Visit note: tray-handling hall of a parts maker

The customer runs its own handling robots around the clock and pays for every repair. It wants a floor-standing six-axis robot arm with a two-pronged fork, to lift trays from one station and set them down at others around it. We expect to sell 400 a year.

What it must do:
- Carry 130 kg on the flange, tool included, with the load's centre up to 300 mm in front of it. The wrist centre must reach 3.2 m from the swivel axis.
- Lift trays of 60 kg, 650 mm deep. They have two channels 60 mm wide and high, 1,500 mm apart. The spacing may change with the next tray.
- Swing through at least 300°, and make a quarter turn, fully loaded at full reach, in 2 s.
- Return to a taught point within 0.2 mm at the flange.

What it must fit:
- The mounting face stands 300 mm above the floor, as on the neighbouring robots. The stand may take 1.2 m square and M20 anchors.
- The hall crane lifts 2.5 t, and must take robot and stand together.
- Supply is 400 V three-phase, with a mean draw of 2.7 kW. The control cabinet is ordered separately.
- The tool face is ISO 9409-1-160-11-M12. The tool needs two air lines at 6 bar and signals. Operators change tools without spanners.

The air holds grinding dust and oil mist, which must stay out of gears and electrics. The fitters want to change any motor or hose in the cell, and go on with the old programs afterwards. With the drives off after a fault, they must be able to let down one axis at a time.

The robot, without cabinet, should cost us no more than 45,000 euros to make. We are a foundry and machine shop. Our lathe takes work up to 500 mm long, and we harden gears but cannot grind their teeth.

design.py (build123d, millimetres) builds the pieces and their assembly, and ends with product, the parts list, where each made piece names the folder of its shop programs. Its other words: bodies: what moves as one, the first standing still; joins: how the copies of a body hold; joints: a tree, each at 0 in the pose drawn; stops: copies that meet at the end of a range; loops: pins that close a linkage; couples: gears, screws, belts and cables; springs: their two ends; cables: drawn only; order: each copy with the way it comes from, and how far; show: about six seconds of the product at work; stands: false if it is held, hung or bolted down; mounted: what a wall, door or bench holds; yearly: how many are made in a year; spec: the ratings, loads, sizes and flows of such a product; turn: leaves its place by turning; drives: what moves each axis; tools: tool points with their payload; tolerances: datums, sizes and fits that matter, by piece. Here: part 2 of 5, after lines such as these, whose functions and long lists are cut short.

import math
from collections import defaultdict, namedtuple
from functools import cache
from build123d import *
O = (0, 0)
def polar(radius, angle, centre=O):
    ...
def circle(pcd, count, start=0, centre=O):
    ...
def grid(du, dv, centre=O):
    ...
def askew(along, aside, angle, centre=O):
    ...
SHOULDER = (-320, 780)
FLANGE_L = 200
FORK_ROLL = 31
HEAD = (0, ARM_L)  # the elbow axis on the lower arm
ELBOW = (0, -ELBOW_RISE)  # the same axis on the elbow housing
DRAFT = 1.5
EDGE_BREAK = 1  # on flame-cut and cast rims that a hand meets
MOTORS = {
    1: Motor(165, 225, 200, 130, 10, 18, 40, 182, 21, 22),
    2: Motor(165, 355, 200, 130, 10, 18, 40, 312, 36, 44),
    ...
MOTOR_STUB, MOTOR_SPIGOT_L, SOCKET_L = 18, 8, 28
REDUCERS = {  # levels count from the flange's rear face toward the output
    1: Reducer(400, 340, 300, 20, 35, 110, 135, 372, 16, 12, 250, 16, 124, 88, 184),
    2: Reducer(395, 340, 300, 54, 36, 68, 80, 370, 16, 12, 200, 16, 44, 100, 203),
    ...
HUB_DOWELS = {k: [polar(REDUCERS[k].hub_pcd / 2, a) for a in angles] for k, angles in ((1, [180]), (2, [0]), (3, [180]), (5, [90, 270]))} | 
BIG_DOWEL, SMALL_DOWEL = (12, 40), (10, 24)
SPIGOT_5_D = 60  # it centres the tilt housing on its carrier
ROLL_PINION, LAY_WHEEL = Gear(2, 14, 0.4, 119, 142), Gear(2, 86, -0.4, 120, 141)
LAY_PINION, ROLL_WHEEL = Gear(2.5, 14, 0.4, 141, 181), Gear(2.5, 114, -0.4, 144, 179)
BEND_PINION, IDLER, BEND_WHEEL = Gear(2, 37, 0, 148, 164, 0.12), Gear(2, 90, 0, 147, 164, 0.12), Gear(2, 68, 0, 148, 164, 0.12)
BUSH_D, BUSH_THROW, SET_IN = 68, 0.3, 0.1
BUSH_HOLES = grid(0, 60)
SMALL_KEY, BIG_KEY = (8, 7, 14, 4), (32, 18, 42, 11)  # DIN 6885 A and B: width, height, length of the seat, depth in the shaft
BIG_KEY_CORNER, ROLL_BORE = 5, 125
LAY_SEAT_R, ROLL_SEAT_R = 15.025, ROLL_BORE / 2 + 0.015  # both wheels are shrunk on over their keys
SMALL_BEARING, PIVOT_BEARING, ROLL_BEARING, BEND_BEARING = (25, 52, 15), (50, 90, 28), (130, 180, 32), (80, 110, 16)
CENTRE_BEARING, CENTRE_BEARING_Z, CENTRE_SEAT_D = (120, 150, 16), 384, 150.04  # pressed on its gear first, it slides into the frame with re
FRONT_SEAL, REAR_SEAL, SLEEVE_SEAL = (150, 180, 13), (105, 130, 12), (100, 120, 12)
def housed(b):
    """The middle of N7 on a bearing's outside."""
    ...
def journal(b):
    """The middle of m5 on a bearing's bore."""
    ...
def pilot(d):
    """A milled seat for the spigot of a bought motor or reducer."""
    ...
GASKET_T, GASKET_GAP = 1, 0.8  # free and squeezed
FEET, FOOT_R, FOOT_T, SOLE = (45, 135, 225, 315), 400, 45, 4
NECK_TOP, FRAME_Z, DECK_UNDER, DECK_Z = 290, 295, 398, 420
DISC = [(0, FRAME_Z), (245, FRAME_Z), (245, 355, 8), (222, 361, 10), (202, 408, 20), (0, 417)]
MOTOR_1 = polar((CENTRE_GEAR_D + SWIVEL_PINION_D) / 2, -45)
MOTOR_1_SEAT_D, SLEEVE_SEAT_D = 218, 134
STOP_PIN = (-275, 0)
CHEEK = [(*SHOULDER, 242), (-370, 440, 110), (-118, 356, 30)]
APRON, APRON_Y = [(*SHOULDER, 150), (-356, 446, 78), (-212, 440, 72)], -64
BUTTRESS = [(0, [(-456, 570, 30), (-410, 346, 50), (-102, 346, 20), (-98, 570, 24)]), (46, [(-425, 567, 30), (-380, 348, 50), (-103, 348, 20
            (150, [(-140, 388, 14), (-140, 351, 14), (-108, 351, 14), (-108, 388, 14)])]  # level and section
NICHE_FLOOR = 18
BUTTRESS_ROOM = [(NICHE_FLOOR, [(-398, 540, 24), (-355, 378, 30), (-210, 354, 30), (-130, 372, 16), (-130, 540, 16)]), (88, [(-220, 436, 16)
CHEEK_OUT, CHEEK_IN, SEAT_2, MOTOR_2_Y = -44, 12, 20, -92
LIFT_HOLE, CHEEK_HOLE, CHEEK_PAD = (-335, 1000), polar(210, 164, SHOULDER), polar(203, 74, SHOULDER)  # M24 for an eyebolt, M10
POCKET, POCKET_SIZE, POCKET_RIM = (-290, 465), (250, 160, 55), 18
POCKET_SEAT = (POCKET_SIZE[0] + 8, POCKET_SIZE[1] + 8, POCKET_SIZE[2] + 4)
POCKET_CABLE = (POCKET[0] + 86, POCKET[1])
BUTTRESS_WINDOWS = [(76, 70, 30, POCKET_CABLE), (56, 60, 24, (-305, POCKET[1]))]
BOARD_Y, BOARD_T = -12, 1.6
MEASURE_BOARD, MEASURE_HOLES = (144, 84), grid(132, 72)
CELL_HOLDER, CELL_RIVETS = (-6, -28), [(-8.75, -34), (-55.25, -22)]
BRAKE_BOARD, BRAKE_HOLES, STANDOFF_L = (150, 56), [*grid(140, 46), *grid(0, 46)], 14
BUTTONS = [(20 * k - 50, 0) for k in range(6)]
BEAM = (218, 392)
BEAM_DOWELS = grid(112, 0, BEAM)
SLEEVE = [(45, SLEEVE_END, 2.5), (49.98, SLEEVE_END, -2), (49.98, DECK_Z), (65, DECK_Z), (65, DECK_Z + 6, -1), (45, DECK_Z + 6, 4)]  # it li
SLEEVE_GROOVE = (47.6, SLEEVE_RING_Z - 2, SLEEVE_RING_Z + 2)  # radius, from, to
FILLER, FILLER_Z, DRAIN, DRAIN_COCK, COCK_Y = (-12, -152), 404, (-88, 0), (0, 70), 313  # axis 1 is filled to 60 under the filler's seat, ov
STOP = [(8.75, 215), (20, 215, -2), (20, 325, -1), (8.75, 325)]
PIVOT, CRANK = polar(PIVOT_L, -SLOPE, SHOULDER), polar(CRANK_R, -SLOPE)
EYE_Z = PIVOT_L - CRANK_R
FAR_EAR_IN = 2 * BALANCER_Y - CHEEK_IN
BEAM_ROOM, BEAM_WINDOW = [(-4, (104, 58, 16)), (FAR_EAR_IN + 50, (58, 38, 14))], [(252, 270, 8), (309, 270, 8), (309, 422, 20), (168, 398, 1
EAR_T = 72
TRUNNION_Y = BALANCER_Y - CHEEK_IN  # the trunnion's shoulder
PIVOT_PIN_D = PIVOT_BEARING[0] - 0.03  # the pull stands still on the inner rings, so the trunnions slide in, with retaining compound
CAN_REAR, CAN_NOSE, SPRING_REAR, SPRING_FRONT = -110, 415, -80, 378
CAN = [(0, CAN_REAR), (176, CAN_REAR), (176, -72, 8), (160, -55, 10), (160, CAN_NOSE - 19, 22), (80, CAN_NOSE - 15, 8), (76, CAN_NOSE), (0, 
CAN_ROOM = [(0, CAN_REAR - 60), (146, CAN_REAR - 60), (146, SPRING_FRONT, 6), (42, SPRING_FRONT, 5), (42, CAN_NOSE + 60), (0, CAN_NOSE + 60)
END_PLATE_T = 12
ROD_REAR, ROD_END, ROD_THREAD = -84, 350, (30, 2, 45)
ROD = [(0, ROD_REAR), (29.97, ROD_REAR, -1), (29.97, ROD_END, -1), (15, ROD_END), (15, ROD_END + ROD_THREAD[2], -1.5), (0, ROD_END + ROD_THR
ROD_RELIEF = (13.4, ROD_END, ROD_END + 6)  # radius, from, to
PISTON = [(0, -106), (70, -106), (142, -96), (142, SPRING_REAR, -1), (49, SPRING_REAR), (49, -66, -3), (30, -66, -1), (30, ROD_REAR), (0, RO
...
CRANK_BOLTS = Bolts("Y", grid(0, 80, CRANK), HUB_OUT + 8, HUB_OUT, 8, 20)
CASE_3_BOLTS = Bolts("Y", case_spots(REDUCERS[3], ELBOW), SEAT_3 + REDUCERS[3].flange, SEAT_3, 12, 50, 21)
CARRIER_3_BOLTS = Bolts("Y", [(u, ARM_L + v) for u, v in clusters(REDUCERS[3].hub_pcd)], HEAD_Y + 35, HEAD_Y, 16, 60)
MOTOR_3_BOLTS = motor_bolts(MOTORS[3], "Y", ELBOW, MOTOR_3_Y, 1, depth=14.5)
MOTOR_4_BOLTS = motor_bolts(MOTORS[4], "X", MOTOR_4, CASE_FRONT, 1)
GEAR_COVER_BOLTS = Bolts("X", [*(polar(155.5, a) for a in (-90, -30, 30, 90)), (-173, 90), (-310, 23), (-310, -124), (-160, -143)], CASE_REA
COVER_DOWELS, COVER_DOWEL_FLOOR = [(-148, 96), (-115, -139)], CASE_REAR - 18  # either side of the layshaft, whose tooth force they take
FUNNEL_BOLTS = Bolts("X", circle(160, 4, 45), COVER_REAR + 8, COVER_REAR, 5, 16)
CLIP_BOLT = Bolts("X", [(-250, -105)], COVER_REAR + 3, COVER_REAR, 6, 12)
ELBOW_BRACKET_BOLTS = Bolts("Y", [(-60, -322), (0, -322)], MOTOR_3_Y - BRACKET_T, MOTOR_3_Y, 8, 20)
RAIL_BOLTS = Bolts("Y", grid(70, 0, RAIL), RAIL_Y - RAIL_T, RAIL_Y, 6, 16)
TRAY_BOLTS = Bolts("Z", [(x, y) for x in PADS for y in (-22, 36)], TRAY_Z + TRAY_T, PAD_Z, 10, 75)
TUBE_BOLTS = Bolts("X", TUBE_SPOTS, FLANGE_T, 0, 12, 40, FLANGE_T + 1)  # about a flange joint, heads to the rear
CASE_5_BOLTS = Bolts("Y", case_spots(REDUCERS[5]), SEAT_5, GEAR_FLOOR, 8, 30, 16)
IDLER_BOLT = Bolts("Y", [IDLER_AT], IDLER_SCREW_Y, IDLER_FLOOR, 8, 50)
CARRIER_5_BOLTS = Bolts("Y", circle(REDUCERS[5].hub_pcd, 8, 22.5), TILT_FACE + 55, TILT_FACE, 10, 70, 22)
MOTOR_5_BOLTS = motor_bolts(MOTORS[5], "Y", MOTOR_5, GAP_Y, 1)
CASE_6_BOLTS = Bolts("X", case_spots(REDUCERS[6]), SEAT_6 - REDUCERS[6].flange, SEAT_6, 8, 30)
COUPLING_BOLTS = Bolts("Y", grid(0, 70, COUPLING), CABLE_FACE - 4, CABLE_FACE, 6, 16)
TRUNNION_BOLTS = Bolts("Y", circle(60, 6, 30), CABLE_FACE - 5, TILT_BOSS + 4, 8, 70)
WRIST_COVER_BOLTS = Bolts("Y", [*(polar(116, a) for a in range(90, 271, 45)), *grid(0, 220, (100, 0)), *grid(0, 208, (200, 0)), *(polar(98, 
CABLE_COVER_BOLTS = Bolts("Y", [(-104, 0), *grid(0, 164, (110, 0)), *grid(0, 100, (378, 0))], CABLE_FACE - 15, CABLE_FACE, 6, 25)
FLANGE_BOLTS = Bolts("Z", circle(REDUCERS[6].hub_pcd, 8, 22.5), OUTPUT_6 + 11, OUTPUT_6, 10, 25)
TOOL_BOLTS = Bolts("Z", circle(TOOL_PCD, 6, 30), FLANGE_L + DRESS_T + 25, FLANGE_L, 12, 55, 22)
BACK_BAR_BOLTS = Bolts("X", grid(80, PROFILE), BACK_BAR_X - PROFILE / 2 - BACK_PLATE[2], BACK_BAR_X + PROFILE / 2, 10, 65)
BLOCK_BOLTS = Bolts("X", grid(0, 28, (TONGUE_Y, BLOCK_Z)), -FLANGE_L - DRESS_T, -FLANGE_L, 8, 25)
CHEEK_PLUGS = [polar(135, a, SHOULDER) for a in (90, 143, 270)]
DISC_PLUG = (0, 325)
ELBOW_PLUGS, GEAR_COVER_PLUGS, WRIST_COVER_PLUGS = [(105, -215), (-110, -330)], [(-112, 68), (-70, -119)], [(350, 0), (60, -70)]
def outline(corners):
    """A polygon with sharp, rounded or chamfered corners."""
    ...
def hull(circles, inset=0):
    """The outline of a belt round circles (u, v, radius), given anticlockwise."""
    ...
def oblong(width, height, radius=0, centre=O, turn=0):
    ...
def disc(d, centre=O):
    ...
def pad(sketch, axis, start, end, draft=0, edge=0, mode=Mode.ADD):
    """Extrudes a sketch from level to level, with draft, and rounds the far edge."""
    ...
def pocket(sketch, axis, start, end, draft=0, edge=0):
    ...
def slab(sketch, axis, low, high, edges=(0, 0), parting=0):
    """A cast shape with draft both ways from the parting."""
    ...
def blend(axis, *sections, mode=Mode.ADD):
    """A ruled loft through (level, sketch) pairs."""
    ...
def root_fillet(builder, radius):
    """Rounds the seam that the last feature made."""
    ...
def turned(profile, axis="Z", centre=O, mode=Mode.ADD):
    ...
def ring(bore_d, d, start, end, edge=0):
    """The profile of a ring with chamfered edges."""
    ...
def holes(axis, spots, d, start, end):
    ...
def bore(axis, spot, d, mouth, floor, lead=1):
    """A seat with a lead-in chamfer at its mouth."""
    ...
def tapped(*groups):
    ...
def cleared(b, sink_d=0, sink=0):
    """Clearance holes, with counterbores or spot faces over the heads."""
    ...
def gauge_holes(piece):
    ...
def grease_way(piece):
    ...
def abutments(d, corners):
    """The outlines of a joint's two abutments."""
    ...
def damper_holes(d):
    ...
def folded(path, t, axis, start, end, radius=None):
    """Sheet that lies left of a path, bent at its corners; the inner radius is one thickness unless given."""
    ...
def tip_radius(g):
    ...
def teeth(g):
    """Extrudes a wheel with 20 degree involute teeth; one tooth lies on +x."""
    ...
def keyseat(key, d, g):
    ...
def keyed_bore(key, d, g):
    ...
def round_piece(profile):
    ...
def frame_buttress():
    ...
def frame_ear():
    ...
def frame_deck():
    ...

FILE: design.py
@cache
def frame_body():
    buttress, ear, deck = frame_buttress(), frame_ear(), frame_deck()
    with BuildPart() as frame:
        turned(DISC)
        slab(hull(CHEEK), "Y", CHEEK_OUT, CHEEK_IN, (16, 4))
        root_fillet(frame, 8)
        add(buttress)
        root_fillet(frame, 8)
        pad(hull(APRON), "Y", -10, APRON_Y, 3, 12)
        root_fillet(frame, 4)
        blend("Y", (0, oblong(176, 116, 20, BEAM)), (FAR_EAR_IN, oblong(150, 90, 14, BEAM)))
        root_fillet(frame, 12)
        add(ear)
        add(deck)
        turned([(0, FRAME_Z), (34, FRAME_Z), (34, 354), (0, 354)], "Z", STOP_PIN)
        pad(disc(REDUCERS[2].d + 3, SHOULDER), "Y", 2, SEAT_2, DRAFT)
        for abutment in abutments(DAMPERS["Shoulder"], ABUTMENT_2):
            pad(abutment, "Y", CHEEK_IN - 2, 88, DRAFT)
        turned([(0, CHEEK_OUT + 2), (182, CHEEK_OUT + 2), (165, CHEEK_OUT - 2, 8), (160, MOTOR_2_Y + 5, 10), (0, MOTOR_2_Y + 5)], "Y", SHOULDER)
        pad(oblong(176, 176, 26, SHOULDER), "Y", MOTOR_2_Y + 8, MOTOR_2_Y, 5)
        slab(hull([(LIFT_HOLE[0] - 32, 1012, 16), (LIFT_HOLE[0], 972, 18), (LIFT_HOLE[0] + 36, 1016, 16)]), "Y", CHEEK_OUT - 14, CHEEK_IN - 2, (6, 3))
        pad(oblong(44, 30, 8, CHEEK_PAD, -16), "Y", CHEEK_OUT + 1, CHEEK_OUT - 3, 20)
        pad(oblong(POCKET_SIZE[0] + 4, POCKET_SIZE[1] + 4, POCKET_SIZE[2] + 2, POCKET), "Y", -20, MOTOR_2_Y, DRAFT)
        pad(hull([(*spot, 20) for spot in SHOULDER_BRACKET_BOLTS.spots]), "Y", -40, MOTOR_2_Y, 3)
        root_fillet(frame, 6)
        pocket(oblong(POCKET_SIZE[0] - 2 * POCKET_RIM, POCKET_SIZE[1] - 2 * POCKET_RIM, POCKET_SIZE[2] - POCKET_RIM, POCKET), "Y", MOTOR_2_Y, -3, 2, 5)
        for spot in MEASURE_BOLTS.spots:
            pad(disc(11, spot), "Y", -2, BOARD_Y, 5)
            root_fillet(frame, 6)
    return frame.part


def frame_cores():
    """The oil chambers of axes 1 and 2, and the dry hollows of buttress and beam."""
    with BuildPart() as swivel:
        turned([(0, FRAME_Z - 50), (167, FRAME_Z - 50), (167, 346, 6), (72, 352, 8), (72, 382, 3), (47, 386, 5), (47, DECK_Z + 50), (0, DECK_Z + 50)])
        pad(disc(100, MOTOR_1), "Z", 332, DECK_UNDER + 4)
        pad(disc(26, DISC_PLUG), "Y", -160, -222, 0, 5)
    with BuildPart() as shoulder:
        turned([(0, -130), (60, -130), (62, MOTOR_2_Y), (62, -64), (149, -64, 3), (150, -31), (167, -31), (167, SEAT_2 + 3), (165, 60), (0, 60)], "Y", SHOULDER)
    with BuildPart() as buttress:
        blend("Y", *((level, outline(section)) for level, section in BUTTRESS_ROOM))
        fillet([edge for k in (0, -1) for edge in buttress.faces().sort_by(Axis.Y)[k].edges()], 3)
        for window in BUTTRESS_WINDOWS:
            pad(oblong(*window), "Y", NICHE_FLOOR + 4, BUTTRESS[-1][0] + 15, 2)
    with BuildPart() as beam:
        blend("Y", *((level, oblong(*section, BEAM)) for level, section in BEAM_ROOM))
        slab(outline(BEAM_WINDOW), "Y", -46, 20, (6, 6))
    return swivel.part, shoulder.part, buttress.part, beam.part


def make_frame():
    body, cores = frame_body(), frame_cores()
    with BuildPart() as frame:
        add(body)
        add(cores, mode=Mode.SUBTRACT)
        bore("Z", O, pilot(REDUCERS[1].body), FRAME_Z, FRAME_Z + 45)
        holes("Z", [O], CENTRE_SEAT_D, 340, CENTRE_BEARING_Z + CENTRE_BEARING[2])
        holes("Z", [O], 138, CENTRE_BEARING_Z, CENTRE_BEARING_Z + CENTRE_BEARING[2] + 1)
        holes("Z", [O], SLEEVE_SEAT_D, DECK_Z, DECK_Z + 8)
        holes("Z", [MOTOR_1], MOTOR_1_SEAT_D, DECK_Z, DECK_Z + 60)
        bore("Z", O, SLEEVE_SEAL[0], DECK_Z, 345)
        bore("Z", MOTOR_1, pilot(MOTORS[1].spigot), DECK_Z, DECK_UNDER)
        bore("Y", SHOULDER, pilot(REDUCERS[2].body), SEAT_2, SEAT_2 - REDUCERS[2].back - 2)
        bore("Y", SHOULDER, pilot(MOTORS[2].spigot), MOTOR_2_Y, 0)
        bore("Y", PIVOT, housed(PIVOT_BEARING), CHEEK_IN, CHEEK_IN - PIVOT_BEARING[2])
        holes("Y", [PIVOT], 78, CHEEK_IN, CHEEK_IN - PIVOT_BEARING[2] - 3)
        tapped(CASE_1_BOLTS, SLEEVE_BOLTS, MOTOR_1_BOLTS, CASE_2_BOLTS, MOTOR_2_BOLTS, FAR_EAR_BOLTS, POCKET_BOLTS, MEASURE_BOLTS, SHOULDER_BRACKET_BOLTS, STOP_BOLT)
        holes("Z", [STOP_PIN], 2 * STOP[1][0], FRAME_Z, STOP_BOLT.joint)
        holes("Y", BEAM_DOWELS, 25, FAR_EAR_IN, FAR_EAR_IN - 30)
        holes("Y", CHEEK_PLUGS, 32, MOTOR_2_Y, MOTOR_2_Y + 10)
        holes("Y", CHEEK_PLUGS, PLUG_D, MOTOR_2_Y, 0)
        holes("Y", [DISC_PLUG], 32, -250, -238)
        holes("Y", [DISC_PLUG], PLUG_D, -250, -160)
        holes("Z", [FILLER], 32, FILLER_Z, DECK_Z + 8)
        holes("Z", [FILLER], PLUG_D, 340, FILLER_Z)
        holes("Y", [LIFT_HOLE], 24, CHEEK_OUT - 14, CHEEK_OUT + 26)
        holes("Y", [CHEEK_HOLE], 10, CHEEK_OUT, CHEEK_OUT + 18)
        pocket(oblong(*POCKET_SEAT, POCKET), "Y", MOTOR_2_Y, MOTOR_2_Y - 20)
        holes("Y", [POCKET_CABLE], 28, -10, NICHE_FLOOR + 1)
        damper_holes(DAMPERS["Shoulder"])
        grease_way("Frame")
        gauge_holes("Frame")
    return frame.part


@cache
def far_ear_body():
    with BuildPart() as ear:
        pad(hull([(*PIVOT, FAR_EAR_R), (160, 421, 18), (160, 363, 18), (277, 363, 18)]), "Y", FAR_EAR_IN, FAR_EAR_IN + EAR_T, DRAFT)
        pocket(hull([(332, 586, 32), (214, 456, 12), (280, 456, 12)]), "Y", FAR_EAR_IN + EAR_T, FAR_EAR_IN + 24, 3, 5)
    return ear.part


def make_far_ear():
    body = far_ear_body()
    with BuildPart() as ear:
        add(body)
        bore("Y", PIVOT, housed(PIVOT_BEARING), FAR_EAR_IN, FAR_EAR_IN + PIVOT_BEARING[2])
        holes("Y", [PIVOT], 78, FAR_EAR_IN, FAR_EAR_IN + PIVOT_BEARING[2] + 3)
        holes("Y", BEAM_DOWELS, 25, FAR_EAR_IN, FAR_EAR_IN + 32)
        cleared(FAR_EAR_BOLTS)
        tapped(FAR_BRACKET_BOLTS)
        grease_way("Far ear")
    return ear.part


def make_stop_pin():
    return round_piece(STOP)


def make_cable_sleeve():
    with BuildPart() as sleeve:
        turned(SLEEVE)
        turned(ring(2 * SLEEVE_GROOVE[0], 102, *SLEEVE_GROOVE[1:]), mode=Mode.SUBTRACT)
        cleared(SLEEVE_BOLTS)
    return sleeve.part


def make_board_cover():
    with BuildPart() as cover:
        pad(oblong(*POCKET_SIZE), "Z", 0, SHEET_T)
        holes("Z", [(u - POCKET[0], v - POCKET[1]) for u, v in POCKET_BOLTS.spots], CLEAR[6], 0, SHEET_T)
        holes("Z", BRAKE_HOLES, 4.2, 0, SHEET_T)
        holes("Z", BUTTONS, 11, 0, SHEET_T)
        tapped(GUARD_BOLTS)
    return cover.part


def make_board_gasket():
    """A whole sheet, which also closes round the buttons' stems."""
    return make_gasket(oblong(*POCKET_SIZE), [], (CLEAR[6], [(u - POCKET[0], v - POCKET[1]) for u, v in POCKET_BOLTS.spots]), (4.2, BRAKE_HOLES), (8.8, BUTTONS))


GUARD_PATH = [(-18, 24), (-18, SHEET_T), (18, SHEET_T), (18, 24)]


def make_button_guard():
    with BuildPart() as guard:
        folded(GUARD_PATH, 2, "X", -78, 78)
        holes("Z", BUTTONS, 11, 0, 10)
        cleared(GUARD_BOLTS)
    return guard.part


def make_measurement_board():
    with BuildPart() as board:
        pad(oblong(*MEASURE_BOARD), "Z", 0, BOARD_T)
        holes("Z", MEASURE_HOLES, 3.2, 0, BOARD_T)
        holes("Z", CELL_RIVETS, 2.6, 0, BOARD_T)
    return board.part


def make_brake_board():
    with BuildPart() as board:
        pad(oblong(*BRAKE_BOARD), "Z", 0, BOARD_T)
        holes("Z", BRAKE_HOLES, 3.2, 0, BOARD_T)
    return board.part


# ---------------------------------------------------------------- Balancer


@cache
def balancer_body(stock=0):
    end, r = TRUNNION_Y + PIVOT_BEARING[2], PIVOT_PIN_D / 2
    with BuildPart() as can:
        turned(CAN)
        for s in (-1, 1):
            pin = [(30, s * TRUNNION_Y), (r, s * TRUNNION_Y), (r, s * end, -1)] if not stock else [(30, s * TRUNNION_Y), (25 + stock, s * end)]
            turned([(0, s * 140), (62, s * 140), (52, s * (TRUNNION_Y - 5), 5), (31, s * (TRUNNION_Y - 4)), *pin, (0, s * end)], "Y")
            root_fillet(can, 6)
        pad(disc(50, CAN_LUG), "X", 150, CAN_LUG_X, 8)
        root_fillet(can, 6)
    return can.part


def make_balancer_housing():
    body = balancer_body()
    with BuildPart() as can:
        add(body)
        turned(CAN_ROOM, mode=Mode.SUBTRACT)
        bore("Z", O, 90, CAN_NOSE, SPRING_FRONT - 1)
        holes("X", [CAN_LUG], 12, CAN_LUG_X, CAN_LUG_X - 16)
        tapped(END_PLATE_BOLTS, GUIDE_BOLTS)
    return can.part


def make_end_plate():
    with BuildPart() as plate:
        pad(outline([(*polar(181, a + b), 30) for a in FEET for b in (-18, 18)]), "Z", CAN_REAR - END_PLATE_T, CAN_REAR)
        holes("Z", [O], 100, CAN_REAR - END_PLATE_T, CAN_REAR)
        cleared(END_PLATE_BOLTS)
        tapped(CAP_BOLTS)
    return plate.part


def make_balancer_cap():
    with BuildPart() as cap:
        turned(CAP)
        holes("Z", CAP_BOLTS.spots, CLEAR[8], 0, 6)
    return cap.part


def make_piston():
    with BuildPart() as piston:
        turned(PISTON)
        cleared(PISTON_BOLTS)
    return piston.part


def make_piston_rod():
    with BuildPart() as rod:
        turned(ROD)
        turned(ring(2 * ROD_RELIEF[0], 40, *ROD_RELIEF[1:]), mode=Mode.SUBTRACT)
        tapped(PISTON_BOLTS)
    return rod.part


def make_guide_tube():
    with BuildPart() as guide:
        turned(GUIDE)
        cleared(GUIDE_BOLTS)
    return guide.part


@cache
def eye_body():
    with BuildPart() as eye:
        slab(hull([(0, EYE_Z, EYE_R), EYE_WEB]), "Y", -EYE_WEB_T / 2, EYE_WEB_T / 2)
        slab(disc(EYE_BOSS_D, (0, EYE_Z)), "Y", -20, 20)
        turned([(0, ROD_END), (27, ROD_END), (27, 412, 20), (18, 444), (18, 476), (0, 476)])
    return eye.part


def make_rod_eye():
    body = eye_body()
    with BuildPart() as eye:
        add(body)
        bore("Y", (0, EYE_Z), housed(PIVOT_BEARING), 20, -PIVOT_BEARING[2] / 2)
        holes("Y", [(0, EYE_Z)], 80, -20, 20)
        holes("Z", [O], ROD_THREAD[0], ROD_END, ROD_END + ROD_THREAD[2] + 5)
        grease_way("Rod eye")
    return eye.part


def make_spring(s):
    return round_piece(ring(s.outer - 2 * s.wire, s.outer, 0, s.fitted))


def make_crank_pin():
    with BuildPart() as pin:
        turned(CRANK_PIN)
        holes("Z", [(u - CRANK[0], v - CRANK[1]) for u, v in CRANK_BOLTS.spots], CLEAR[8], CRANK_BOLTS.joint, CRANK_BOLTS.head)
    return pin.part


# ---------------------------------------------------------------- Lower arm


def arm_section(z, front, rear, inner, outer, wall=0):
    """A box section that leans in both ways from the parting."""
    front, rear, inner, outer, r = front + wall, rear - wall, inner + wall, outer - wall, ARM_CORNER - wall
    near, far = ((abs(y - ARM_PARTING)) * math.tan(math.radians(2)) for y in (inner, outer))
    corners = [(front, ARM_PARTING), (front + near, inner, r), (rear - near, inner, r), (rear, ARM_PARTING), (rear - far, outer, r), (front + far, outer, r)]
    return (Plane.XY.offset(z) * outline(corners)).face()

@cache
def arm_body():
    with BuildPart() as arm:
        loft([arm_section(*row) for row in ARM_ROWS])
        slab(hull([(0, 0, 184), (*CRANK, 57)]), "Y", HUB_Y + 2, HUB_OUT - 3, (8, 8), ARM_PARTING)
        pad(hull([(0, 0, 172), (-52, 150, 146)]), "Y", 150, HUB_Y + 6, 3, 6)
        root_fillet(arm, 3)
        pad(disc(330), "Y", HUB_Y + 4, HUB_Y - 5, 5)
        pocket(disc(2 * SEAT_RELIEF_R), "Y", HUB_Y - 5, HUB_Y + 3, 20)
        pad(disc(100, CRANK), "Y", HUB_OUT - 8, HUB_OUT, 5)
        turned([(0, 160), (282, 160), (268, 192), (0, 192)], "Y", HEAD, Mode.SUBTRACT)
        holes("Y", [HEAD], 280, 280, 350)
        turned([(0, 176), (186, 176, 5), (190, ARM_PARTING), (188, 282, 30), (150, HEAD_OUT, 12), (134, HEAD_OUT, 4), (131, CARRIER_3_BOLTS.head + 3, 6), (0, CARRIER_3_BOLTS.head + 3)], "Y", HEAD)
        pad(oblong(64, LUG_W + 4, 9, polar(236, LUG_2), LUG_2), "Y", 125, SEAT_2 + 4, DRAFT, 4)
        root_fillet(arm, 6)
        slab(oblong(84, LUG_W + 2, 9, polar(214, LUG_3, HEAD), LUG_3), "Y", WEB_Y + 4, ARM_PARTING + 8, (4, 4), ARM_PARTING)
        for spot in grid(150, 150, OVAL):
            pad(disc(40, spot), "Y", 162, BOSS_Y, 8)
            root_fillet(arm, 6)
        for spot, level in ARM_HOLDERS:
            pad(oblong(50, 118, 12, spot), "Y", level - 24, level, 5)
            root_fillet(arm, 6)
    return arm.part


@cache
def arm_core():
    """The hollow, with its openings at the shoulder, for the balancer's rod, in the inner face and under the head."""
    with BuildPart() as core:
        loft([arm_section(*row, ARM_WALL) for row in ARM_ROWS])
        pad(oblong(600, 1110, 0, (0, 615)), "Y", 0, 400, mode=Mode.INTERSECT)
        holes("Y", [HEAD], 358, 0, 400)
        turned([(0, 0), (225, 0), (225, 120), (190, SLOT_IN - 3), (0, SLOT_IN - 3)], "Y", mode=Mode.SUBTRACT)
        turned([(0, 150), (310, 150), (280, 206), (0, 206)], "Y", HEAD, Mode.SUBTRACT)
        slab(disc(268), "Y", CARRIER_2_BOLTS.head + 3, HUB_OUT + 40, (5, 0), ARM_PARTING)
        pad(outline([(70, -220), (290, -220), (290, 190, 10), (70, 190, 10)]), "Y", ARM_PARTING, SLOT_IN, DRAFT)
        pad(oblong(OVAL_SIZE[0] - 6, OVAL_SIZE[1] - 6, OVAL_SIZE[2] - 3, OVAL), "Y", 190, 100, 1)
        pad(oblong(130, 100, 30, ARM_WINDOW), "Y", 290, 370, DRAFT)
    return core.part


def arm_head_core():
    with BuildPart() as core:
        turned([(0, 140), (168, 140), (170, 176), (167, HEAD_Y - 5, 5), (SEAT_RELIEF_R, HEAD_Y - 5), (SEAT_RELIEF_R - 3, HEAD_Y + 3), (0, HEAD_Y + 3)], "Y", HEAD)
    return core.part


def holder_bolts(axis, spot, level, way, turn=0, depth=None):
    return Bolts(axis, circle(HOLDER_PITCH, 2, turn, spot), level + way * 10, level, 8, 20, depth)


HARNESS_CLAMPS = [((0, 15), CARRIER_2_BOLTS.head + 3), (HEAD, CARRIER_3_BOLTS.head + 3)]  # spot and level


def make_lower_arm():
    body, cores = arm_body(), [arm_core(), arm_head_core()]
    with BuildPart() as arm:
        add(body)
        add(cores, mode=Mode.SUBTRACT)
        bore("Y", O, pilot(REDUCERS[2].carrier), HUB_Y - 5, HUB_Y)
        bore("Y", HEAD, pilot(REDUCERS[3].carrier), HEAD_Y - 5, HEAD_Y)
        for bolts, centre, axis in ((CARRIER_2_BOLTS, O, 2), (CARRIER_3_BOLTS, HEAD, 3)):
            r = REDUCERS[axis]
            turned(ring(r.hub_pcd - TRACK_W, r.hub_pcd + TRACK_W, bolts.head, bolts.head + 5), "Y", centre, Mode.SUBTRACT)
            cleared(bolts)
            holes("Y", [(u, centre[1] + v) for u, v in HUB_DOWELS[axis]], BIG_DOWEL[0], bolts.joint, bolts.head)
        bore("Y", CRANK, 62, HUB_OUT, ARM_PARTING - 2)
        holes("Y", [CRANK], PIVOT_BEARING[0], HUB_Y - 6, SLOT_IN + 2)
        pocket(oblong(*OVAL_SIZE, OVAL), "Y", 130, 175)
        holes("Y", grid(150, 150, OVAL), 12, BOSS_Y, BOSS_Y + 16)
        tapped(CRANK_BOLTS, *(holder_bolts("Y", spot, level, 1, 90) for spot, level in ARM_HOLDERS + HARNESS_CLAMPS))
        gauge_holes("Lower arm")
    return arm.part


# ---------------------------------------------------------------- Elbow housing and axis 4


@cache
def elbow_body():
    d = DAMPERS["Elbow"]
    with BuildPart() as case:
        pad(hull(GEAR_CASE), "X", CASE_FRONT - 6, CASE_REAR)
        pocket(outline([(0, -170), (CASE_FRONT - 1.5, -170), (CASE_FRONT - 5, 0), (CASE_FRONT - 1.5, 170), (0, 170)]), "Y", -400, 400)
    with BuildPart() as housing:
        pad(hull([(*ELBOW, 198), (153, 0, 50), (-199, 0, 40), (*askew(224, 68, d.lines[1], ELBOW), 26), (*askew(224, -68, d.lines[0], ELBOW), 32)]), "Y", MOTOR_3_Y - 12, WEB_Y)
        pad(disc(REDUCERS[3].d + 5, ELBOW), "Y", WEB_Y, SEAT_3)
        for abutment in abutments(d, ABUTMENT_3):
            pad(abutment, "Y", WEB_Y, d.level + d.height / 2)
        pocket(outline([(0, -420), (MOTOR_3_Y - 2, -420), (MOTOR_3_Y - 11, 0), (MOTOR_3_Y - 9, 60), (0, 60)]), "X", -300, 300)
        pocket(outline([(WEB_Y, 0), (WEB_Y + 10, 0), (WEB_Y + 10, 60), (WEB_Y - 1.5, 60)]), "X", -300, 300)
        pocket(oblong(400, 800), "X", CASE_REAR, CASE_REAR + 30)
        add(case.part)
        slab(oblong(320, 80, 12, (-55, 70)), "Z", -70, 45, (6, 6))
        turned(BARREL, "X")
        root_fillet(housing, 3)
        for x in PADS:
            pad(oblong(FOOT_W + 8, 138, 10, (x, 0)), "Z", 60, PAD_Z, 3)
            root_fillet(housing, 6)
        pad(hull([(RAIL[0] + 35, RAIL[1], 18), (RAIL[0] - 35, RAIL[1], 18), (RAIL[0] - 35, 0, 20), (RAIL[0] + 35, 0, 20)]), "Y", -90, RAIL_Y)
        root_fillet(housing, 6)
    return housing.part


@cache
def elbow_cores():
    """The barrel's bore with the gear chamber; the reducer's well."""
    d = DAMPERS["Elbow"]
    with BuildPart() as core:
        turned([(0, NOSE - 60), (87, NOSE - 60), (87, NOSE + 43), (82, NOSE + 44), (82, REAR_BEARING_X + 3), (87, REAR_BEARING_X + 4), (87, CASE_REAR), (0, CASE_REAR)], "X")
        pad(hull(GEAR_CASE, CASE_WALL), "X", CASE_REAR + 60, CASE_FLOOR, 0, 3)
        for spot in COVER_DOWELS:
            pocket(disc(30, spot), "X", CASE_FLOOR, CASE_REAR + 3)
        pad(oblong(275, 66, 12, (-57.5, -9)), "Y", 40, 130, 0, 6)
    with BuildPart() as well:
        turned([(0, WELL_FLOOR), (134, WELL_FLOOR), (134, SEAT_3 + 4), (0, SEAT_3 + 4)], "Y", ELBOW)
        pad(outline([(-190, -72, 14), (-168, -280, 60), (-120, -378, 30), (75, -378, 100), (168, -285, 100), (172, -104, 12), (100, -104), (84, -72)]), "Y", WELL_FLOOR, SEAT_3 - 30)
        pad(outline([(-258, 0), (-244, -432, 60), (204, -432, 80), (218, 0)]), "Y", WEB_Y, SEAT_3 + 60)
        turned(ring(268, REDUCERS[3].d + 5, WEB_Y, SEAT_3 + 2.5), "Y", ELBOW, Mode.SUBTRACT)
        for abutment in abutments(d, ABUTMENT_3):
            pocket(abutment, "Y", WEB_Y, d.level + d.height / 2)
    return core.part, well.part


def make_elbow_housing():
    body, cores = elbow_body(), elbow_cores()
    with BuildPart() as housing:
        add(body)
        add(cores, mode=Mode.SUBTRACT)
        pocket(oblong(MOTOR_3_SEAT_W, 400, 25, (0, ELBOW[1] + MOTOR_3_SEAT_W / 2 - 200)), "Y", MOTOR_3_Y - 20, MOTOR_3_Y)
        pocket(oblong(200, 400, 0, (MOTOR_4_SEAT_Y - 100, 0)), "X", CASE_FRONT - 10, CASE_FRONT)
        bore("X", O, housed(ROLL_BEARING), NOSE, FRONT_BEARING_X + ROLL_BEARING[2])
        bore("X", O, housed(ROLL_BEARING), CASE_FLOOR, REAR_BEARING_X)
        bore("X", BUSH_SEAT, BUSH_D, CASE_FLOOR, CASE_FLOOR - SMALL_BEARING[2])
        holes("X", [BUSH_SEAT], 42, CASE_FLOOR, CASE_FLOOR - SMALL_BEARING[2] - 1)
        bore("X", MOTOR_4, pilot(MOTORS[4].spigot), CASE_FRONT, CASE_FLOOR + 1)
        bore("Y", ELBOW, pilot(REDUCERS[3].body), SEAT_3, SEAT_3 - REDUCERS[3].back - 1)
        bore("Y", ELBOW, pilot(MOTORS[3].spigot), MOTOR_3_Y, SEAT_3)
        holes("Y", ELBOW_PLUGS, 32, MOTOR_3_Y - 12, MOTOR_3_Y + 9)
        holes("Y", ELBOW_PLUGS, PLUG_D, MOTOR_3_Y, WELL_FLOOR + 1)
        holes("X", COVER_DOWELS, BIG_DOWEL[0], CASE_REAR, COVER_DOWEL_FLOOR)
        tapped(CASE_3_BOLTS, MOTOR_3_BOLTS, MOTOR_4_BOLTS, GEAR_COVER_BOLTS, ELBOW_BRACKET_BOLTS, RAIL_BOLTS, TRAY_BOLTS)
        damper_holes(DAMPERS["Elbow"])
        gauge_holes("Elbow housing")
    return housing.part


@cache
def gear_cover_body():
    with BuildPart() as cover:
        pad(hull(GEAR_CASE), "X", CASE_REAR, COVER_REAR - 3, 4, 16)
        pad(disc(204), "X", COVER_REAR - 6, COVER_REAR, 5)
        pad(disc(24, CLIP_BOLT.spots[0]), "X", COVER_REAR - 8, COVER_REAR, 5)
    return cover.part


def gear_cover_room():
    with BuildPart() as room:
        pad(hull(GEAR_CASE, COVER_WALL), "X", CASE_REAR, COVER_REAR - 12, 2, 5)
        pocket(disc(156), "X", COVER_REAR - 10, REAR_SEAL_X, 3)
        pocket(disc(BUSH_D + 28, LAYSHAFT), "X", COVER_REAR - 10, CASE_REAR, 3)
        pocket(disc(22, CLIP_BOLT.spots[0]), "X", COVER_REAR - 10, COVER_REAR - 19, 5)
        for spot in GEAR_COVER_PLUGS:
            pocket(disc(34, spot), "X", COVER_REAR - 10, COVER_REAR - 19, 5)
        for spot in COVER_DOWELS:
            pocket(disc(34, spot), "X", COVER_REAR - 10, CASE_REAR, 2)
        pad(disc(110), "X", CASE_REAR, COVER_REAR - 6)
        pad(disc(36, LAYSHAFT), "X", CASE_REAR, COVER_REAR - 12)
    return room.part


def make_gear_cover():
    body, room = gear_cover_body(), gear_cover_room()
    with BuildPart() as cover:
        add(body)
        add(room, mode=Mode.SUBTRACT)
        bore("X", O, REAR_SEAL[1], REAR_SEAL_X, REAR_SEAL_X + REAR_SEAL[2])
        bore("X", O, 120, COVER_REAR, REAR_SEAL_X)
        bore("X", BUSH_SEAT, BUSH_D, CASE_REAR, CASE_REAR + SMALL_BEARING[2] + LAY_FLOAT)
        holes("X", [BUSH_SEAT], 42, CASE_REAR, CASE_REAR + SMALL_BEARING[2] + 1)
        holes("X", COVER_DOWELS, BIG_DOWEL[0], CASE_REAR, CASE_REAR + 24)
        holes("X", GEAR_COVER_PLUGS, 32, COVER_REAR, COVER_REAR - 4.5)
        holes("X", GEAR_COVER_PLUGS, PLUG_D, COVER_REAR, COVER_REAR - 21)
        cleared(GEAR_COVER_BOLTS, 15, 50)
        tapped(FUNNEL_BOLTS, CLIP_BOLT)
    return cover.part


def make_gasket(outer, openings, *hole_sets):
    """Drawn at its free thickness; each set of holes is (diameter, spots)."""
    with BuildPart() as gasket:
        pad(outer, "Z", 0, GASKET_T)
        for opening in openings:
            pocket(opening, "Z", 0, GASKET_T)
        for d, spots in hole_sets:
            holes("Z", spots, d, 0, GASKET_T)
    return gasket.part


def make_funnel():
    with BuildPart() as funnel:
        turned(FUNNEL)
        cleared(FUNNEL_BOLTS._replace(axis="Z"), 9.5, 8)
    return funnel.part


def make_roll_shaft():
    with BuildPart() as shaft:
        turned(ROLL_SHAFT)
        turned(ring(2 * NUT_RELIEF[0], 122, *NUT_RELIEF[1:]), mode=Mode.SUBTRACT)
        turned(ring(2 * SHAFT_RELIEF[0], 132, *SHAFT_RELIEF[1:]), mode=Mode.SUBTRACT)
        pocket(oblong(BIG_KEY[0], BIG_KEY[2], BIG_KEY_CORNER, (0, (ROLL_WHEEL.start + ROLL_WHEEL.end) / 2)), "X", ROLL_BORE / 2 - BIG_KEY[3], ROLL_BORE)
        pocket(hull([(0, NUT_X - 1, TAB_SLOT[0] / 2), (0, THREAD_END + 1, TAB_SLOT[0] / 2)]), "X", -TAB_SLOT[1], -ROLL_BORE)
        holes("Z", TUBE_SPOTS, TUBE_BOLTS.d, SHAFT_FACE, SHAFT_FACE + FLANGE_T)
        holes("Z", [TUBE_DOWEL], 10, SHAFT_FACE, SHAFT_FACE + 12)
        gauge_holes("Roll shaft")
    return shaft.part


# The cone spacer is ground to give the bearings their preload, so that the nut is drawn up solid
CONE_SPACER = ring(130.5, 142, CONE_BACK, REAR_BEARING_X, 0.5)
WHEEL_SPACER = ring(ROLL_BORE + 0.15, 140, CASE_FLOOR, ROLL_WHEEL.start, 0.5)
ECCENTRIC_BUSH = ring(48, BUSH_D - 0.04, 0, SMALL_BEARING[2], 0.5)


def make_cone_spacer():
    return round_piece(CONE_SPACER)


def make_eccentric_bush():
    with BuildPart() as bush:
        turned(ECCENTRIC_BUSH)
        bore("Z", (BUSH_THROW, 0), housed(SMALL_BEARING), SMALL_BEARING[2], 0, 0.5)
        holes("Z", BUSH_HOLES, 3, 0, SMALL_BEARING[2])
    return bush.part


def make_wheel_spacer():
    return round_piece(WHEEL_SPACER)


def wheel_blank(g, d):
    return [(d / 2, g.start, -0.5), (tip_radius(g), g.start), (tip_radius(g), g.end), (d / 2, g.end, -0.5)]


def make_wheel(g, key, d):
    with BuildPart() as wheel:
        teeth(g)
        keyed_bore(key, d, g)
    return wheel.part


def make_roll_wheel():
    return make_wheel(ROLL_WHEEL, BIG_KEY, ROLL_BORE)


def make_lay_wheel():
    return make_wheel(LAY_WHEEL, SMALL_KEY, 30)


def make_bend_wheel():
    return make_wheel(BEND_WHEEL, SMALL_KEY, 25)


LAY_R = journal(SMALL_BEARING) / 2
LAYSHAFT_PROFILE = [(0, CASE_FLOOR - 15), (LAY_R, CASE_FLOOR - 15, -1), (LAY_R, CASE_FLOOR), (LAY_SEAT_R, CASE_FLOOR, -0.5), (LAY_SEAT_R, LAY_PINION.start), (tip_radius(LAY_PINION), LAY_PINION.start),
                    (tip_radius(LAY_PINION), LAY_PINION.end), (15, LAY_PINION.end), (15, CASE_REAR), (LAY_R, CASE_REAR), (LAY_R, CASE_REAR + 15, -1), (0, CASE_REAR + 15)]


def make_layshaft():
    with BuildPart() as shaft:
        turned(LAYSHAFT_PROFILE)
        pocket(disc(60), "Z", LAY_PINION.start, LAY_PINION.end)
        teeth(LAY_PINION)
        keyseat(SMALL_KEY, 30, LAY_WHEEL)
    return shaft.part


def socket_d(m):
    return {40: 28, 30: 20, 25: 16}[m.shaft]


def pinion_profile(m, face, radius, start, end):
    """A pinion on a shank that is pressed into the shaft of a motor whose flange lies at that level; an anvil backs the shaft's tail, so the bearings take nothing."""
    shank, foot = socket_d(m) / 2 + 0.015, face + MOTOR_STUB - SOCKET_L
    return [(0, foot), (shank, foot, -1), (shank, start), (radius, start), (radius, end), (0, end)]


def shank_flat(m, face):
    """The driving flat: its distance from the axis, and the levels between which it runs."""
    return socket_d(m) / 2 - 2, face + MOTOR_STUB - SOCKET_L, face + MOTOR_STUB + 1


def make_pinion(m, face, radius, start, end, g=None):
    flat, low, high = shank_flat(m, face)
    with BuildPart() as pinion:
        turned(pinion_profile(m, face, radius, start, end))
        pocket(oblong(10, 30, 0, (flat + 5, 0)), "Z", low, high)
        if g:
            pocket(disc(3 * radius), "Z", start, end)
            teeth(g)
    return pinion.part


def make_roll_pinion():
    return make_pinion(MOTORS[4], CASE_FRONT, tip_radius(ROLL_PINION), ROLL_PINION.start, ROLL_PINION.end, ROLL_PINION)


def make_bend_pinion():
    return make_pinion(MOTORS[5], GAP_Y, tip_radius(BEND_PINION), BEND_PINION.start, BEND_PINION.end, BEND_PINION)


# ---------------------------------------------------------------- Forearm: x = 0 at a tube's rear joint face

SPOT_FACE_R, SPIGOT_L, SPIGOT_D = 91, 5, PILOT_D - 0.1


def tube_profile(length, flare):
    r, big = TUBE_D / 2, FLANGE_D / 2
    return [(0, 0), (big, 0), (big, -FLANGE_T - 2), (r + 3, -FLANGE_T - 4, 3), (r, -FLANGE_T - flare, 20), (r, FLANGE_T + 14 - length, 10), (r + 3, FLANGE_T + 4 - length, 3), (big, FLANGE_T + 2 - length), (big, -length), (0, -length)]


@cache
def forearm_body():
    with BuildPart() as tube:
        turned(tube_profile(TUBE_L, 70), "X")
    return tube.part


@cache
def extender_body():
    with BuildPart() as tube:
        turned(tube_profile(EXTENDER_L, 14), "X")
        for s in (-1, 1):
            pad(oblong(EXTENDER_L - 96, 70, 16, (-EXTENDER_L / 2, 0)), "Y", s * 70, s * EXTENDER_PAD, 10, 6)
            root_fillet(tube, 6)
    return tube.part


def tube_core(length):
    with BuildPart() as core:
        pad(disc(TUBE_D - 2 * TUBE_WALL), "X", 60, -length - 60)
    return core.part


def raw_spigot(level):
    with BuildPart() as spigot:
        pad(disc(PILOT_D + 6), "X", level, level + SPIGOT_L)
    return spigot.part


def tube_ends(length):
    """A spigot at the rear, a recess at the front, a dowel hole in each, and both flanges faced behind, with broken rims."""
    turned([(0, 0), (SPIGOT_D / 2, 0), (SPIGOT_D / 2, SPIGOT_L, -1), (0, SPIGOT_L)], "X")
    holes("X", [O], TUBE_D - 2 * TUBE_WALL, SPIGOT_L, -length)
    bore("X", O, PILOT_D, -length, SPIGOT_L + 1 - length)
    for start in (-FLANGE_T - 8, FLANGE_T - length):
        turned(ring(2 * SPOT_FACE_R, FLANGE_D + 2, start, start + 8), "X", mode=Mode.SUBTRACT)
    for level, way in ((0, -1), (-FLANGE_T, 1), (FLANGE_T - length, -1), (-length, 1)):
        turned([(FLANGE_D / 2 - EDGE_BREAK, level), (FLANGE_D / 2 + EDGE_BREAK, level), (FLANGE_D / 2 + EDGE_BREAK, level + 2 * way * EDGE_BREAK)], "X", mode=Mode.SUBTRACT)
    holes("X", [TUBE_DOWEL], 10, 0, -13)
    holes("X", [TUBE_DOWEL], 10, -length, 12 - length)
    holes("X", TUBE_SPOTS, CLEAR[TUBE_BOLTS.d], -length, FLANGE_T - length)


def make_forearm_tube():
    body = forearm_body()
    with BuildPart() as tube:
        add(body)
        tube_ends(TUBE_L)
        holes("X", TUBE_SPOTS, CLEAR[TUBE_BOLTS.d], 0, -FLANGE_T)
        holes("Y", TUBE_HOLES, 8, -TUBE_D / 2 - 1, TUBE_WALL - TUBE_D / 2 + 1)
    return tube.part


def make_extender():
    body = extender_body()
    with BuildPart() as tube:
        add(body)
        tube_ends(EXTENDER_L)
        tapped(TUBE_BOLTS)
        holes("Y", EXTENDER_HOLES, 8, -EXTENDER_PAD, 16 - EXTENDER_PAD)
    return tube.part


# ---------------------------------------------------------------- Wrist


@cache
def wrist_body():
    with BuildPart() as wrist:
        pad(hull(WRIST_SIDE, -4), "Y", 0, GEAR_FACE, 1.4)
        pad(hull(WRIST_NEAR, -4), "Y", 0, CABLE_FACE + 12, 2, 10)
        pad(hull(CABLE_SIDE, -3), "Y", 0, CABLE_FACE, 1.2)
        root_fillet(wrist, 6)
        turned([(0, 300), (96, 300), (104, WRIST_REAR - 50, 20), (FLANGE_D / 2, WRIST_REAR - 36, 6), (FLANGE_D / 2, WRIST_REAR), (0, WRIST_REAR)], "X")
        root_fillet(wrist, 6)
        pad(oblong(40, 42, 8, (WRIST_REAR - 22, 0)), "Y", -100, CABLE_FACE + 5, 3, 3)
        pocket(hull(WRIST_SIDE, 15), "Y", GEAR_FACE, GEAR_FLOOR + 3, 2, 2)
        pad(disc(62, IDLER_AT), "Y", GEAR_FLOOR, IDLER_BOSS, 4)
        root_fillet(wrist, 6)
    return wrist.part


@cache
def wrist_cores():
    """The gap between the cheeks; the motor's pocket with the cable way to the forearm."""
    with BuildPart() as gap:
        slab(outline(THROAT + [(x, -z, *r) for x, z, *r in THROAT[::-1]]), "Y", -GAP_Y, GAP_Y)
    with BuildPart() as room:
        pad(hull(MOTOR_POCKET), "Y", CABLE_FACE, GAP_Y - 3, 0, 3)
        pad(hull(MOTOR_POCKET), "Y", CABLE_FACE, CABLE_FACE - 30, 3)
        pad(disc(110), "X", 340, WRIST_REAR + 60)
    return gap.part, room.part


def make_wrist_housing():
    body, cores = wrist_body(), wrist_cores()
    with BuildPart() as wrist:
        add(body)
        turned([(0, WRIST_REAR), (SPIGOT_D / 2, WRIST_REAR), (SPIGOT_D / 2, WRIST_REAR + SPIGOT_L, -1), (0, WRIST_REAR + SPIGOT_L)], "X")
        add(cores, mode=Mode.SUBTRACT)
        holes("Y", [O], REDUCERS[5].d + 2, GEAR_FLOOR, GEAR_FLOOR + 6)
        bore("Y", O, pilot(REDUCERS[5].body), GEAR_FLOOR, GAP_Y - 1)
        bore("Y", O, housed(BEND_BEARING), CABLE_FACE, CABLE_FACE + BEND_BEARING[2])
        holes("Y", [O], 100, CABLE_FACE, 1 - GAP_Y)
        holes("Y", [MOTOR_5], MOTOR_5_SEAT_D, GAP_Y - 4, GAP_Y)
        bore("Y", MOTOR_5, MOTORS[5].spigot, GAP_Y, GEAR_FLOOR + 4)
        bore("Y", IDLER_AT, SMALL_BEARING[0], IDLER_BOSS, IDLER_FLOOR, 0.5)
        holes("X", TUBE_SPOTS, TUBE_BOLTS.d, WRIST_REAR, WRIST_REAR - FLANGE_T)
        holes("X", [TUBE_DOWEL], 10, WRIST_REAR, WRIST_REAR - 13)
        tapped(CASE_5_BOLTS, IDLER_BOLT, MOTOR_5_BOLTS, WRIST_COVER_BOLTS, CABLE_COVER_BOLTS, COUPLING_BOLTS)
        gauge_holes("Wrist housing")
    return wrist.part


@cache
def wrist_cover_body():
    with BuildPart() as cover:
        pad(hull(WRIST_SIDE), "Y", GEAR_FACE, GEAR_FACE + 9, 3, 2)
        pad(hull(WRIST_SIDE, 15), "Y", GEAR_FACE + 8, GEAR_FACE + 17, 25, 4)
    return cover.part


def wrist_cover_room():
    with BuildPart() as room:
        pad(hull(WRIST_SIDE, 24), "Y", GEAR_FACE, GEAR_FACE + 7, 25, 3)
        for spot in WRIST_COVER_PLUGS:
            pocket(disc(34, spot), "Y", GEAR_FACE + 8, GEAR_FACE + 1, 5)
    return room.part


def make_wrist_gear_cover():
    body, room = wrist_cover_body(), wrist_cover_room()
    with BuildPart() as cover:
        add(body)
        add(room, mode=Mode.SUBTRACT)
        cleared(WRIST_COVER_BOLTS, 11.5, 12)
        holes("Y", WRIST_COVER_PLUGS, 32, GEAR_FACE + 15, GEAR_FACE + 18)
        holes("Y", WRIST_COVER_PLUGS, PLUG_D, GEAR_FACE, GEAR_FACE + 18)
    return cover.part


def make_wrist_gasket():
    return make_gasket(hull(WRIST_SIDE), [hull(WRIST_SIDE, 15)], (CLEAR[6], WRIST_COVER_BOLTS.spots))


@cache
def cable_cover_body():
    crown = [(-22, 0, 86), (300, -66, 20), (322, -20, 17), (322, 20, 17), (300, 66, 20)]
    with BuildPart() as cover:
        blend("Y", (CABLE_FACE, hull(CABLE_SIDE)), (CABLE_FACE - 18, hull(CABLE_SIDE, 1)), (CABLE_FACE - 34, hull(crown)))
        for side in (-1, 1):
            pocket(oblong(150, 110, 34, (110, side * 111)), "Y", CABLE_FACE - 35, CABLE_FACE - 21, 42)
    return cover.part


def cable_cover_room():
    with BuildPart() as room:
        pad(hull(CABLE_WAY), "Y", CABLE_FACE, CABLE_FACE - 28, 3, 5)
    return room.part


def make_cable_cover():
    body, room = cable_cover_body(), cable_cover_room()
    with BuildPart() as cover:
        add(body)
        add(room, mode=Mode.SUBTRACT)
        cleared(CABLE_COVER_BOLTS, 22, 22)
    return cover.part


def make_cable_gasket():
    return make_gasket(hull(CABLE_SIDE), [hull(CABLE_WAY), hull(MOTOR_POCKET)], (CLEAR[6], CABLE_COVER_BOLTS.spots))


IDLER_PROFILE = [(22, IDLER.start), (tip_radius(IDLER), IDLER.start), (tip_radius(IDLER), IDLER.end), (housed(SMALL_BEARING) / 2, IDLER.end, -0.5), (housed(SMALL_BEARING) / 2, IDLER_BEARING_Y), (22, IDLER_BEARING_Y)]
IDLER_SPACER = ring(25.2, 33, IDLER_BOSS, IDLER_BEARING_Y, 0.3)


def make_idler():
    with BuildPart() as idler:
        teeth(IDLER)
        bore("Z", O, housed(SMALL_BEARING), IDLER.end, IDLER_BEARING_Y, 0.5)
        holes("Z", [O], 2 * IDLER_PROFILE[0][0], IDLER.start, IDLER.end)
    return idler.part


def make_idler_pin():
    return round_piece(IDLER_PIN)


def make_idler_spacer():
    return round_piece(IDLER_SPACER)


@cache
def tilt_body():
    with BuildPart() as tilt:
        turned(TILT, "X")
        pad(disc(104), "Y", -50, TILT_BOSS, 4)
        root_fillet(tilt, 3)
        pad(disc(DRIVEN_BOSS_D + 4), "Y", 0, TILT_FACE + 3, DRAFT)
    return tilt.part


def tilt_core():
    with BuildPart() as core:
        pad(oblong(108, 108, 18), "X", SEAT_6 - 50, 120)
        pad(oblong(30, 20, 4, (-50, 0)), "X", 0, 120)  # the motor's leads slide in along this groove
    return core.part

def make_tilt_housing():
    body, core = tilt_body(), tilt_core()
    with BuildPart() as tilt:
        add(body)
        add(core, mode=Mode.SUBTRACT)
        bore("X", O, pilot(REDUCERS[6].body), SEAT_6, SEAT_6 + REDUCERS[6].back + 1)
        holes("Y", [O], REDUCERS[5].body + 6, TILT_FACE, GAP_Y)
        bore("Y", O, pilot(SPIGOT_5_D), TILT_FACE, TILT_FACE - 5)
        bore("Y", O, BEND_BEARING[0], TILT_BOSS, TRUNNION_BOLTS.joint)
        holes("Y", [O], 2 * TRUNNION[0][0], TILT_BOSS, -50)
        holes("Y", HUB_DOWELS[5], SMALL_DOWEL[0], TILT_FACE, TILT_FACE - 13)
        tapped(CASE_6_BOLTS, CARRIER_5_BOLTS, TRUNNION_BOLTS)
        gauge_holes("Tilt housing")
    return tilt.part


def make_trunnion():
    with BuildPart() as trunnion:
        turned(TRUNNION)
        cleared(TRUNNION_BOLTS._replace(axis="Z"))
    return trunnion.part


def make_tool_flange():
    with BuildPart() as flange:
        turned(TOOL_FLANGE)
        cleared(FLANGE_BOLTS, 17.5, 12)
        tapped(TOOL_BOLTS._replace(spots=TOOL_SPOTS))
        holes("Z", [TOOL_DOWEL], TOOL_DOWEL_D, FLANGE_L, FLANGE_L - 12)
        holes("Z", HUB_DOWELS[6], SMALL_DOWEL[0], OUTPUT_6, FLANGE_L)
        gauge_holes("Tool flange")
    return flange.part


# ---------------------------------------------------------------- Fork

SLOT = [(4, 0), (4, 4), (10, 4), (10, 7), (4.5, 12.5)]  # half a T-slot: across, deep


def profile_section(cells):
    """The outline and the bores of a profile that is one or two cells high."""
    w, h = PROFILE / 2, PROFILE * cells / 2
    middles = [PROFILE * k + w - h for k in range(cells)]
    slot = [(-a, d) for a, d in SLOT] + SLOT[::-1]
    half = [(1.5 - w, -h), *((a, d - h) for a, d in slot), (w - 1.5, -h), (w, 1.5 - h), *((w - d, m + a) for m in middles for a, d in slot), (w, h - 1.5)]
    return half + [(-u, -v) for u, v in half], [[(-16, -6), (0, -9), (16, -6), (16, 6), (0, 9), (-16, 6)]] * (cells - 1)


def profile_bar(cells, length):
    corners, voids = profile_section(cells)
    pad(outline(corners), "Z", -length / 2, length / 2)
    for void in voids:
        pocket(outline(void), "Z", -length / 2, length / 2)


def bolt_holes(length, *ends):
    """Where the load pulls along a slot, the gussets are bolted right through."""
    holes("Y", [(0, end * ((length + PROFILE) / 2 - u)) for end in ends for u in GUSSET_ROW], CLEAR[6], -PROFILE, PROFILE)


def make_crossbar():
    with BuildPart() as bar:
        profile_bar(2, CROSSBAR_L)
    return bar.part


def make_standoff_bar():
    with BuildPart() as bar:
        profile_bar(2, STANDOFF_BAR_L)
        bolt_holes(STANDOFF_BAR_L, 1, -1)
    return bar.part


def make_back_bar():
    with BuildPart() as bar:
        profile_bar(2, STANDOFF_SPAN + PROFILE)
        holes("X", [(v, u) for u, v in BACK_BAR_BOLTS.spots], CLEAR[BACK_BAR_BOLTS.d], -PROFILE / 2, PROFILE / 2)
    return bar.part


def make_prong():
    with BuildPart() as bar:
        profile_bar(1, PRONG_L)
        bolt_holes(PRONG_L, 1)
    return bar.part


def make_packer():
    with BuildPart() as bar:
        profile_bar(1, PACKER_L)
        bolt_holes(PACKER_L, 1)
    return bar.part


def make_back_plate():
    with BuildPart() as plate:
        pad(oblong(*BACK_PLATE[:2], 4), "Z", 0, BACK_PLATE[2])
        holes("Z", BACK_BAR_BOLTS.spots, CLEAR[BACK_BAR_BOLTS.d], 0, BACK_PLATE[2])
    return plate.part


GUSSET_LEGS = [[(u, 0) for u in (0, *GUSSET_ROW)], [(0, v) for v in GUSSET_ROW]]


def make_gusset():
    w = PROFILE / 2
    with BuildPart() as gusset:
        pad(outline([(-w, -w, 2), (GUSSET_L, -w, 2), (GUSSET_L, 12, 2), (12, GUSSET_L, 2), (-w, GUSSET_L, 2)]), "Z", 0, GUSSET_T)
        holes("Z", GUSSET_LEGS[0] + GUSSET_LEGS[1], CLEAR[6], 0, GUSSET_T)
    return gusset.part


PRONG_STOP_BOLTS = Bolts("Z", grid(GUSSET_ROW[0], 0), 5.5, 0, 6, 16)


def make_prong_stop():
    with BuildPart() as stop:
        pad(oblong(*PRONG_STOP[:2], 3), "Z", 0, PRONG_STOP[2], 0, 2)
        cleared(PRONG_STOP_BOLTS, 11, 10)
    return stop.part


# ---------------------------------------------------------------- Dress pack


def make_dress_plate():
    y = TONGUE_Y
    with BuildPart() as plate:
        pad(disc(280), "X", -FLANGE_L - DRESS_T, -FLANGE_L)
        pad(outline([(y - 65, -80), (y - 16, -270, 60), (y - 16, BLOCK_Z - 40, 6), (y + 16, BLOCK_Z - 40, 6), (y + 16, -270, 60), (y + 85, -100)]), "X", -FLANGE_L - DRESS_T, -FLANGE_L)
        holes("X", [O], 100.5, -FLANGE_L - DRESS_T, -FLANGE_L)
        holes("X", [*circle(TOOL_PCD, 6, 30 + FORK_ROLL), polar(TOOL_PCD / 2, FORK_ROLL)], CLEAR[12], -FLANGE_L - DRESS_T, -FLANGE_L)
        cleared(BLOCK_BOLTS)
    return plate.part


WRIST_HOLDER = ("Y", (BLOCK[0] / 2 - FLANGE_L, BLOCK_Z), TONGUE_Y + BLOCK[1] / 2, 1)


def make_holder_block():
    with BuildPart() as block:
        pad(oblong(*BLOCK[1:], 0, (TONGUE_Y, BLOCK_Z)), "X", -FLANGE_L, BLOCK[0] - FLANGE_L)
        tapped(BLOCK_BOLTS, holder_bolts(*WRIST_HOLDER))
    return block.part


def clamp_bolts(spot, level, way, turn=0):
    return Bolts("Y", circle(CLAMP[0] - 22, 2, turn, spot), level + way * (CLAMP[2] - 8), level, 8, 50, BRACKET_T)


def make_shoulder_bracket():
    face = MOTOR_2_Y - BRACKET_T
    with BuildPart() as bracket:
        pad(outline([(-142, 822, 8), (-142, 748, 8), (-85, 740, 10), (-85, 690, 10), (-112, 680, 6), (-112, 630, 8), (2, 630, 8), (2, 680, 6), (-25, 690, 10), (-25, 745, 10), (128, 762, 8), (128, 822, 8)]), "Y", face, MOTOR_2_Y)
        cleared(SHOULDER_BRACKET_BOLTS)
        tapped(holder_bolts("Y", SHOULDER_HOLDER, face, -1, depth=BRACKET_T), clamp_bolts(SHOULDER_CLAMP, face, -1))
    return bracket.part


def make_far_bracket():
    with BuildPart() as bracket:
        pad(outline([(335, 625, 10), (420, 625, 10), (392, 850, 10), (300, 855, 10), (180, 745, 10), (200, 715, 10), (320, 715, 10)]), "Y", FAR_BRACKET_BOLTS.joint, FAR_BRACKET_BOLTS.head)
        cleared(FAR_BRACKET_BOLTS)
        tapped(clamp_bolts(FAR_CLAMP, FAR_BRACKET_BOLTS.joint, -1, 90))
    return bracket.part


BULKHEAD_BOLTS = Bolts("X", grid(44, 44, BULKHEAD), ELBOW_BRACKET_PATH[0][0] - BRACKET_T - 6, ELBOW_BRACKET_PATH[0][0] - BRACKET_T, 5, 12, BRACKET_T)


def make_elbow_bracket():
    with BuildPart() as bracket:
        folded(ELBOW_BRACKET_PATH, BRACKET_T, "Z", -478, -302, ELBOW_BRACKET_R)
        pocket(outline([(-400, -325), (70, -325, 8), (70, -290), (-400, -290)]), "X", 30, 50)
        pocket(outline([(-100, -480), (110, -480), (110, -376), (72, -376), (-35, -396, 20)]), "X", -100, 50)
        pocket(oblong(80, 40, 8, (-55, -366)), "Y", MOTOR_3_Y - BRACKET_T, MOTOR_3_Y)
        pocket(oblong(44, 88, 10, (-195, -402)), "X", 30, 50)
        holes("X", [BULKHEAD], 36, 30, 50)
        holes("X", [AIR_FITTING], PLUG_D, 30, 50)
        cleared(ELBOW_BRACKET_BOLTS)
        tapped(BULKHEAD_BOLTS)
    return bracket.part


def make_hose_rail():
    with BuildPart() as rail:
        pad(oblong(130, 36, 4, (RAIL[0] - 15, RAIL[1])), "Y", RAIL_BOLTS.head, RAIL_Y)
        pocket(oblong(10, 20, 3, (RAIL[0] - 66, RAIL[1])), "Y", RAIL_BOLTS.head, RAIL_Y)
        cleared(RAIL_BOLTS)
    return rail.part


def make_retractor_foot():
    with BuildPart() as foot:
        pad(oblong(FOOT_W, TRAY_Z - PAD_Z, 0, (0, (TRAY_Z + PAD_Z) / 2)), "Y", *FOOT_Y)
        holes("Z", [(0, y) for _, y in TRAY_BOLTS.spots[:2]], CLEAR[10], PAD_Z, TRAY_Z)
        holes("X", [ROD_RAIL], ROD_RAIL_D, -FOOT_W / 2, FOOT_W / 2)
        holes("Y", [(0, ROD_RAIL[1])], 8, ROD_RAIL[0], FOOT_Y[1])
    return foot.part


def make_rod_rail():
    with BuildPart() as rod:
        pad(disc(ROD_RAIL_GROUND), "Z", *ROD_RAIL_X)
    return rod.part


SADDLE_PITCH = 90
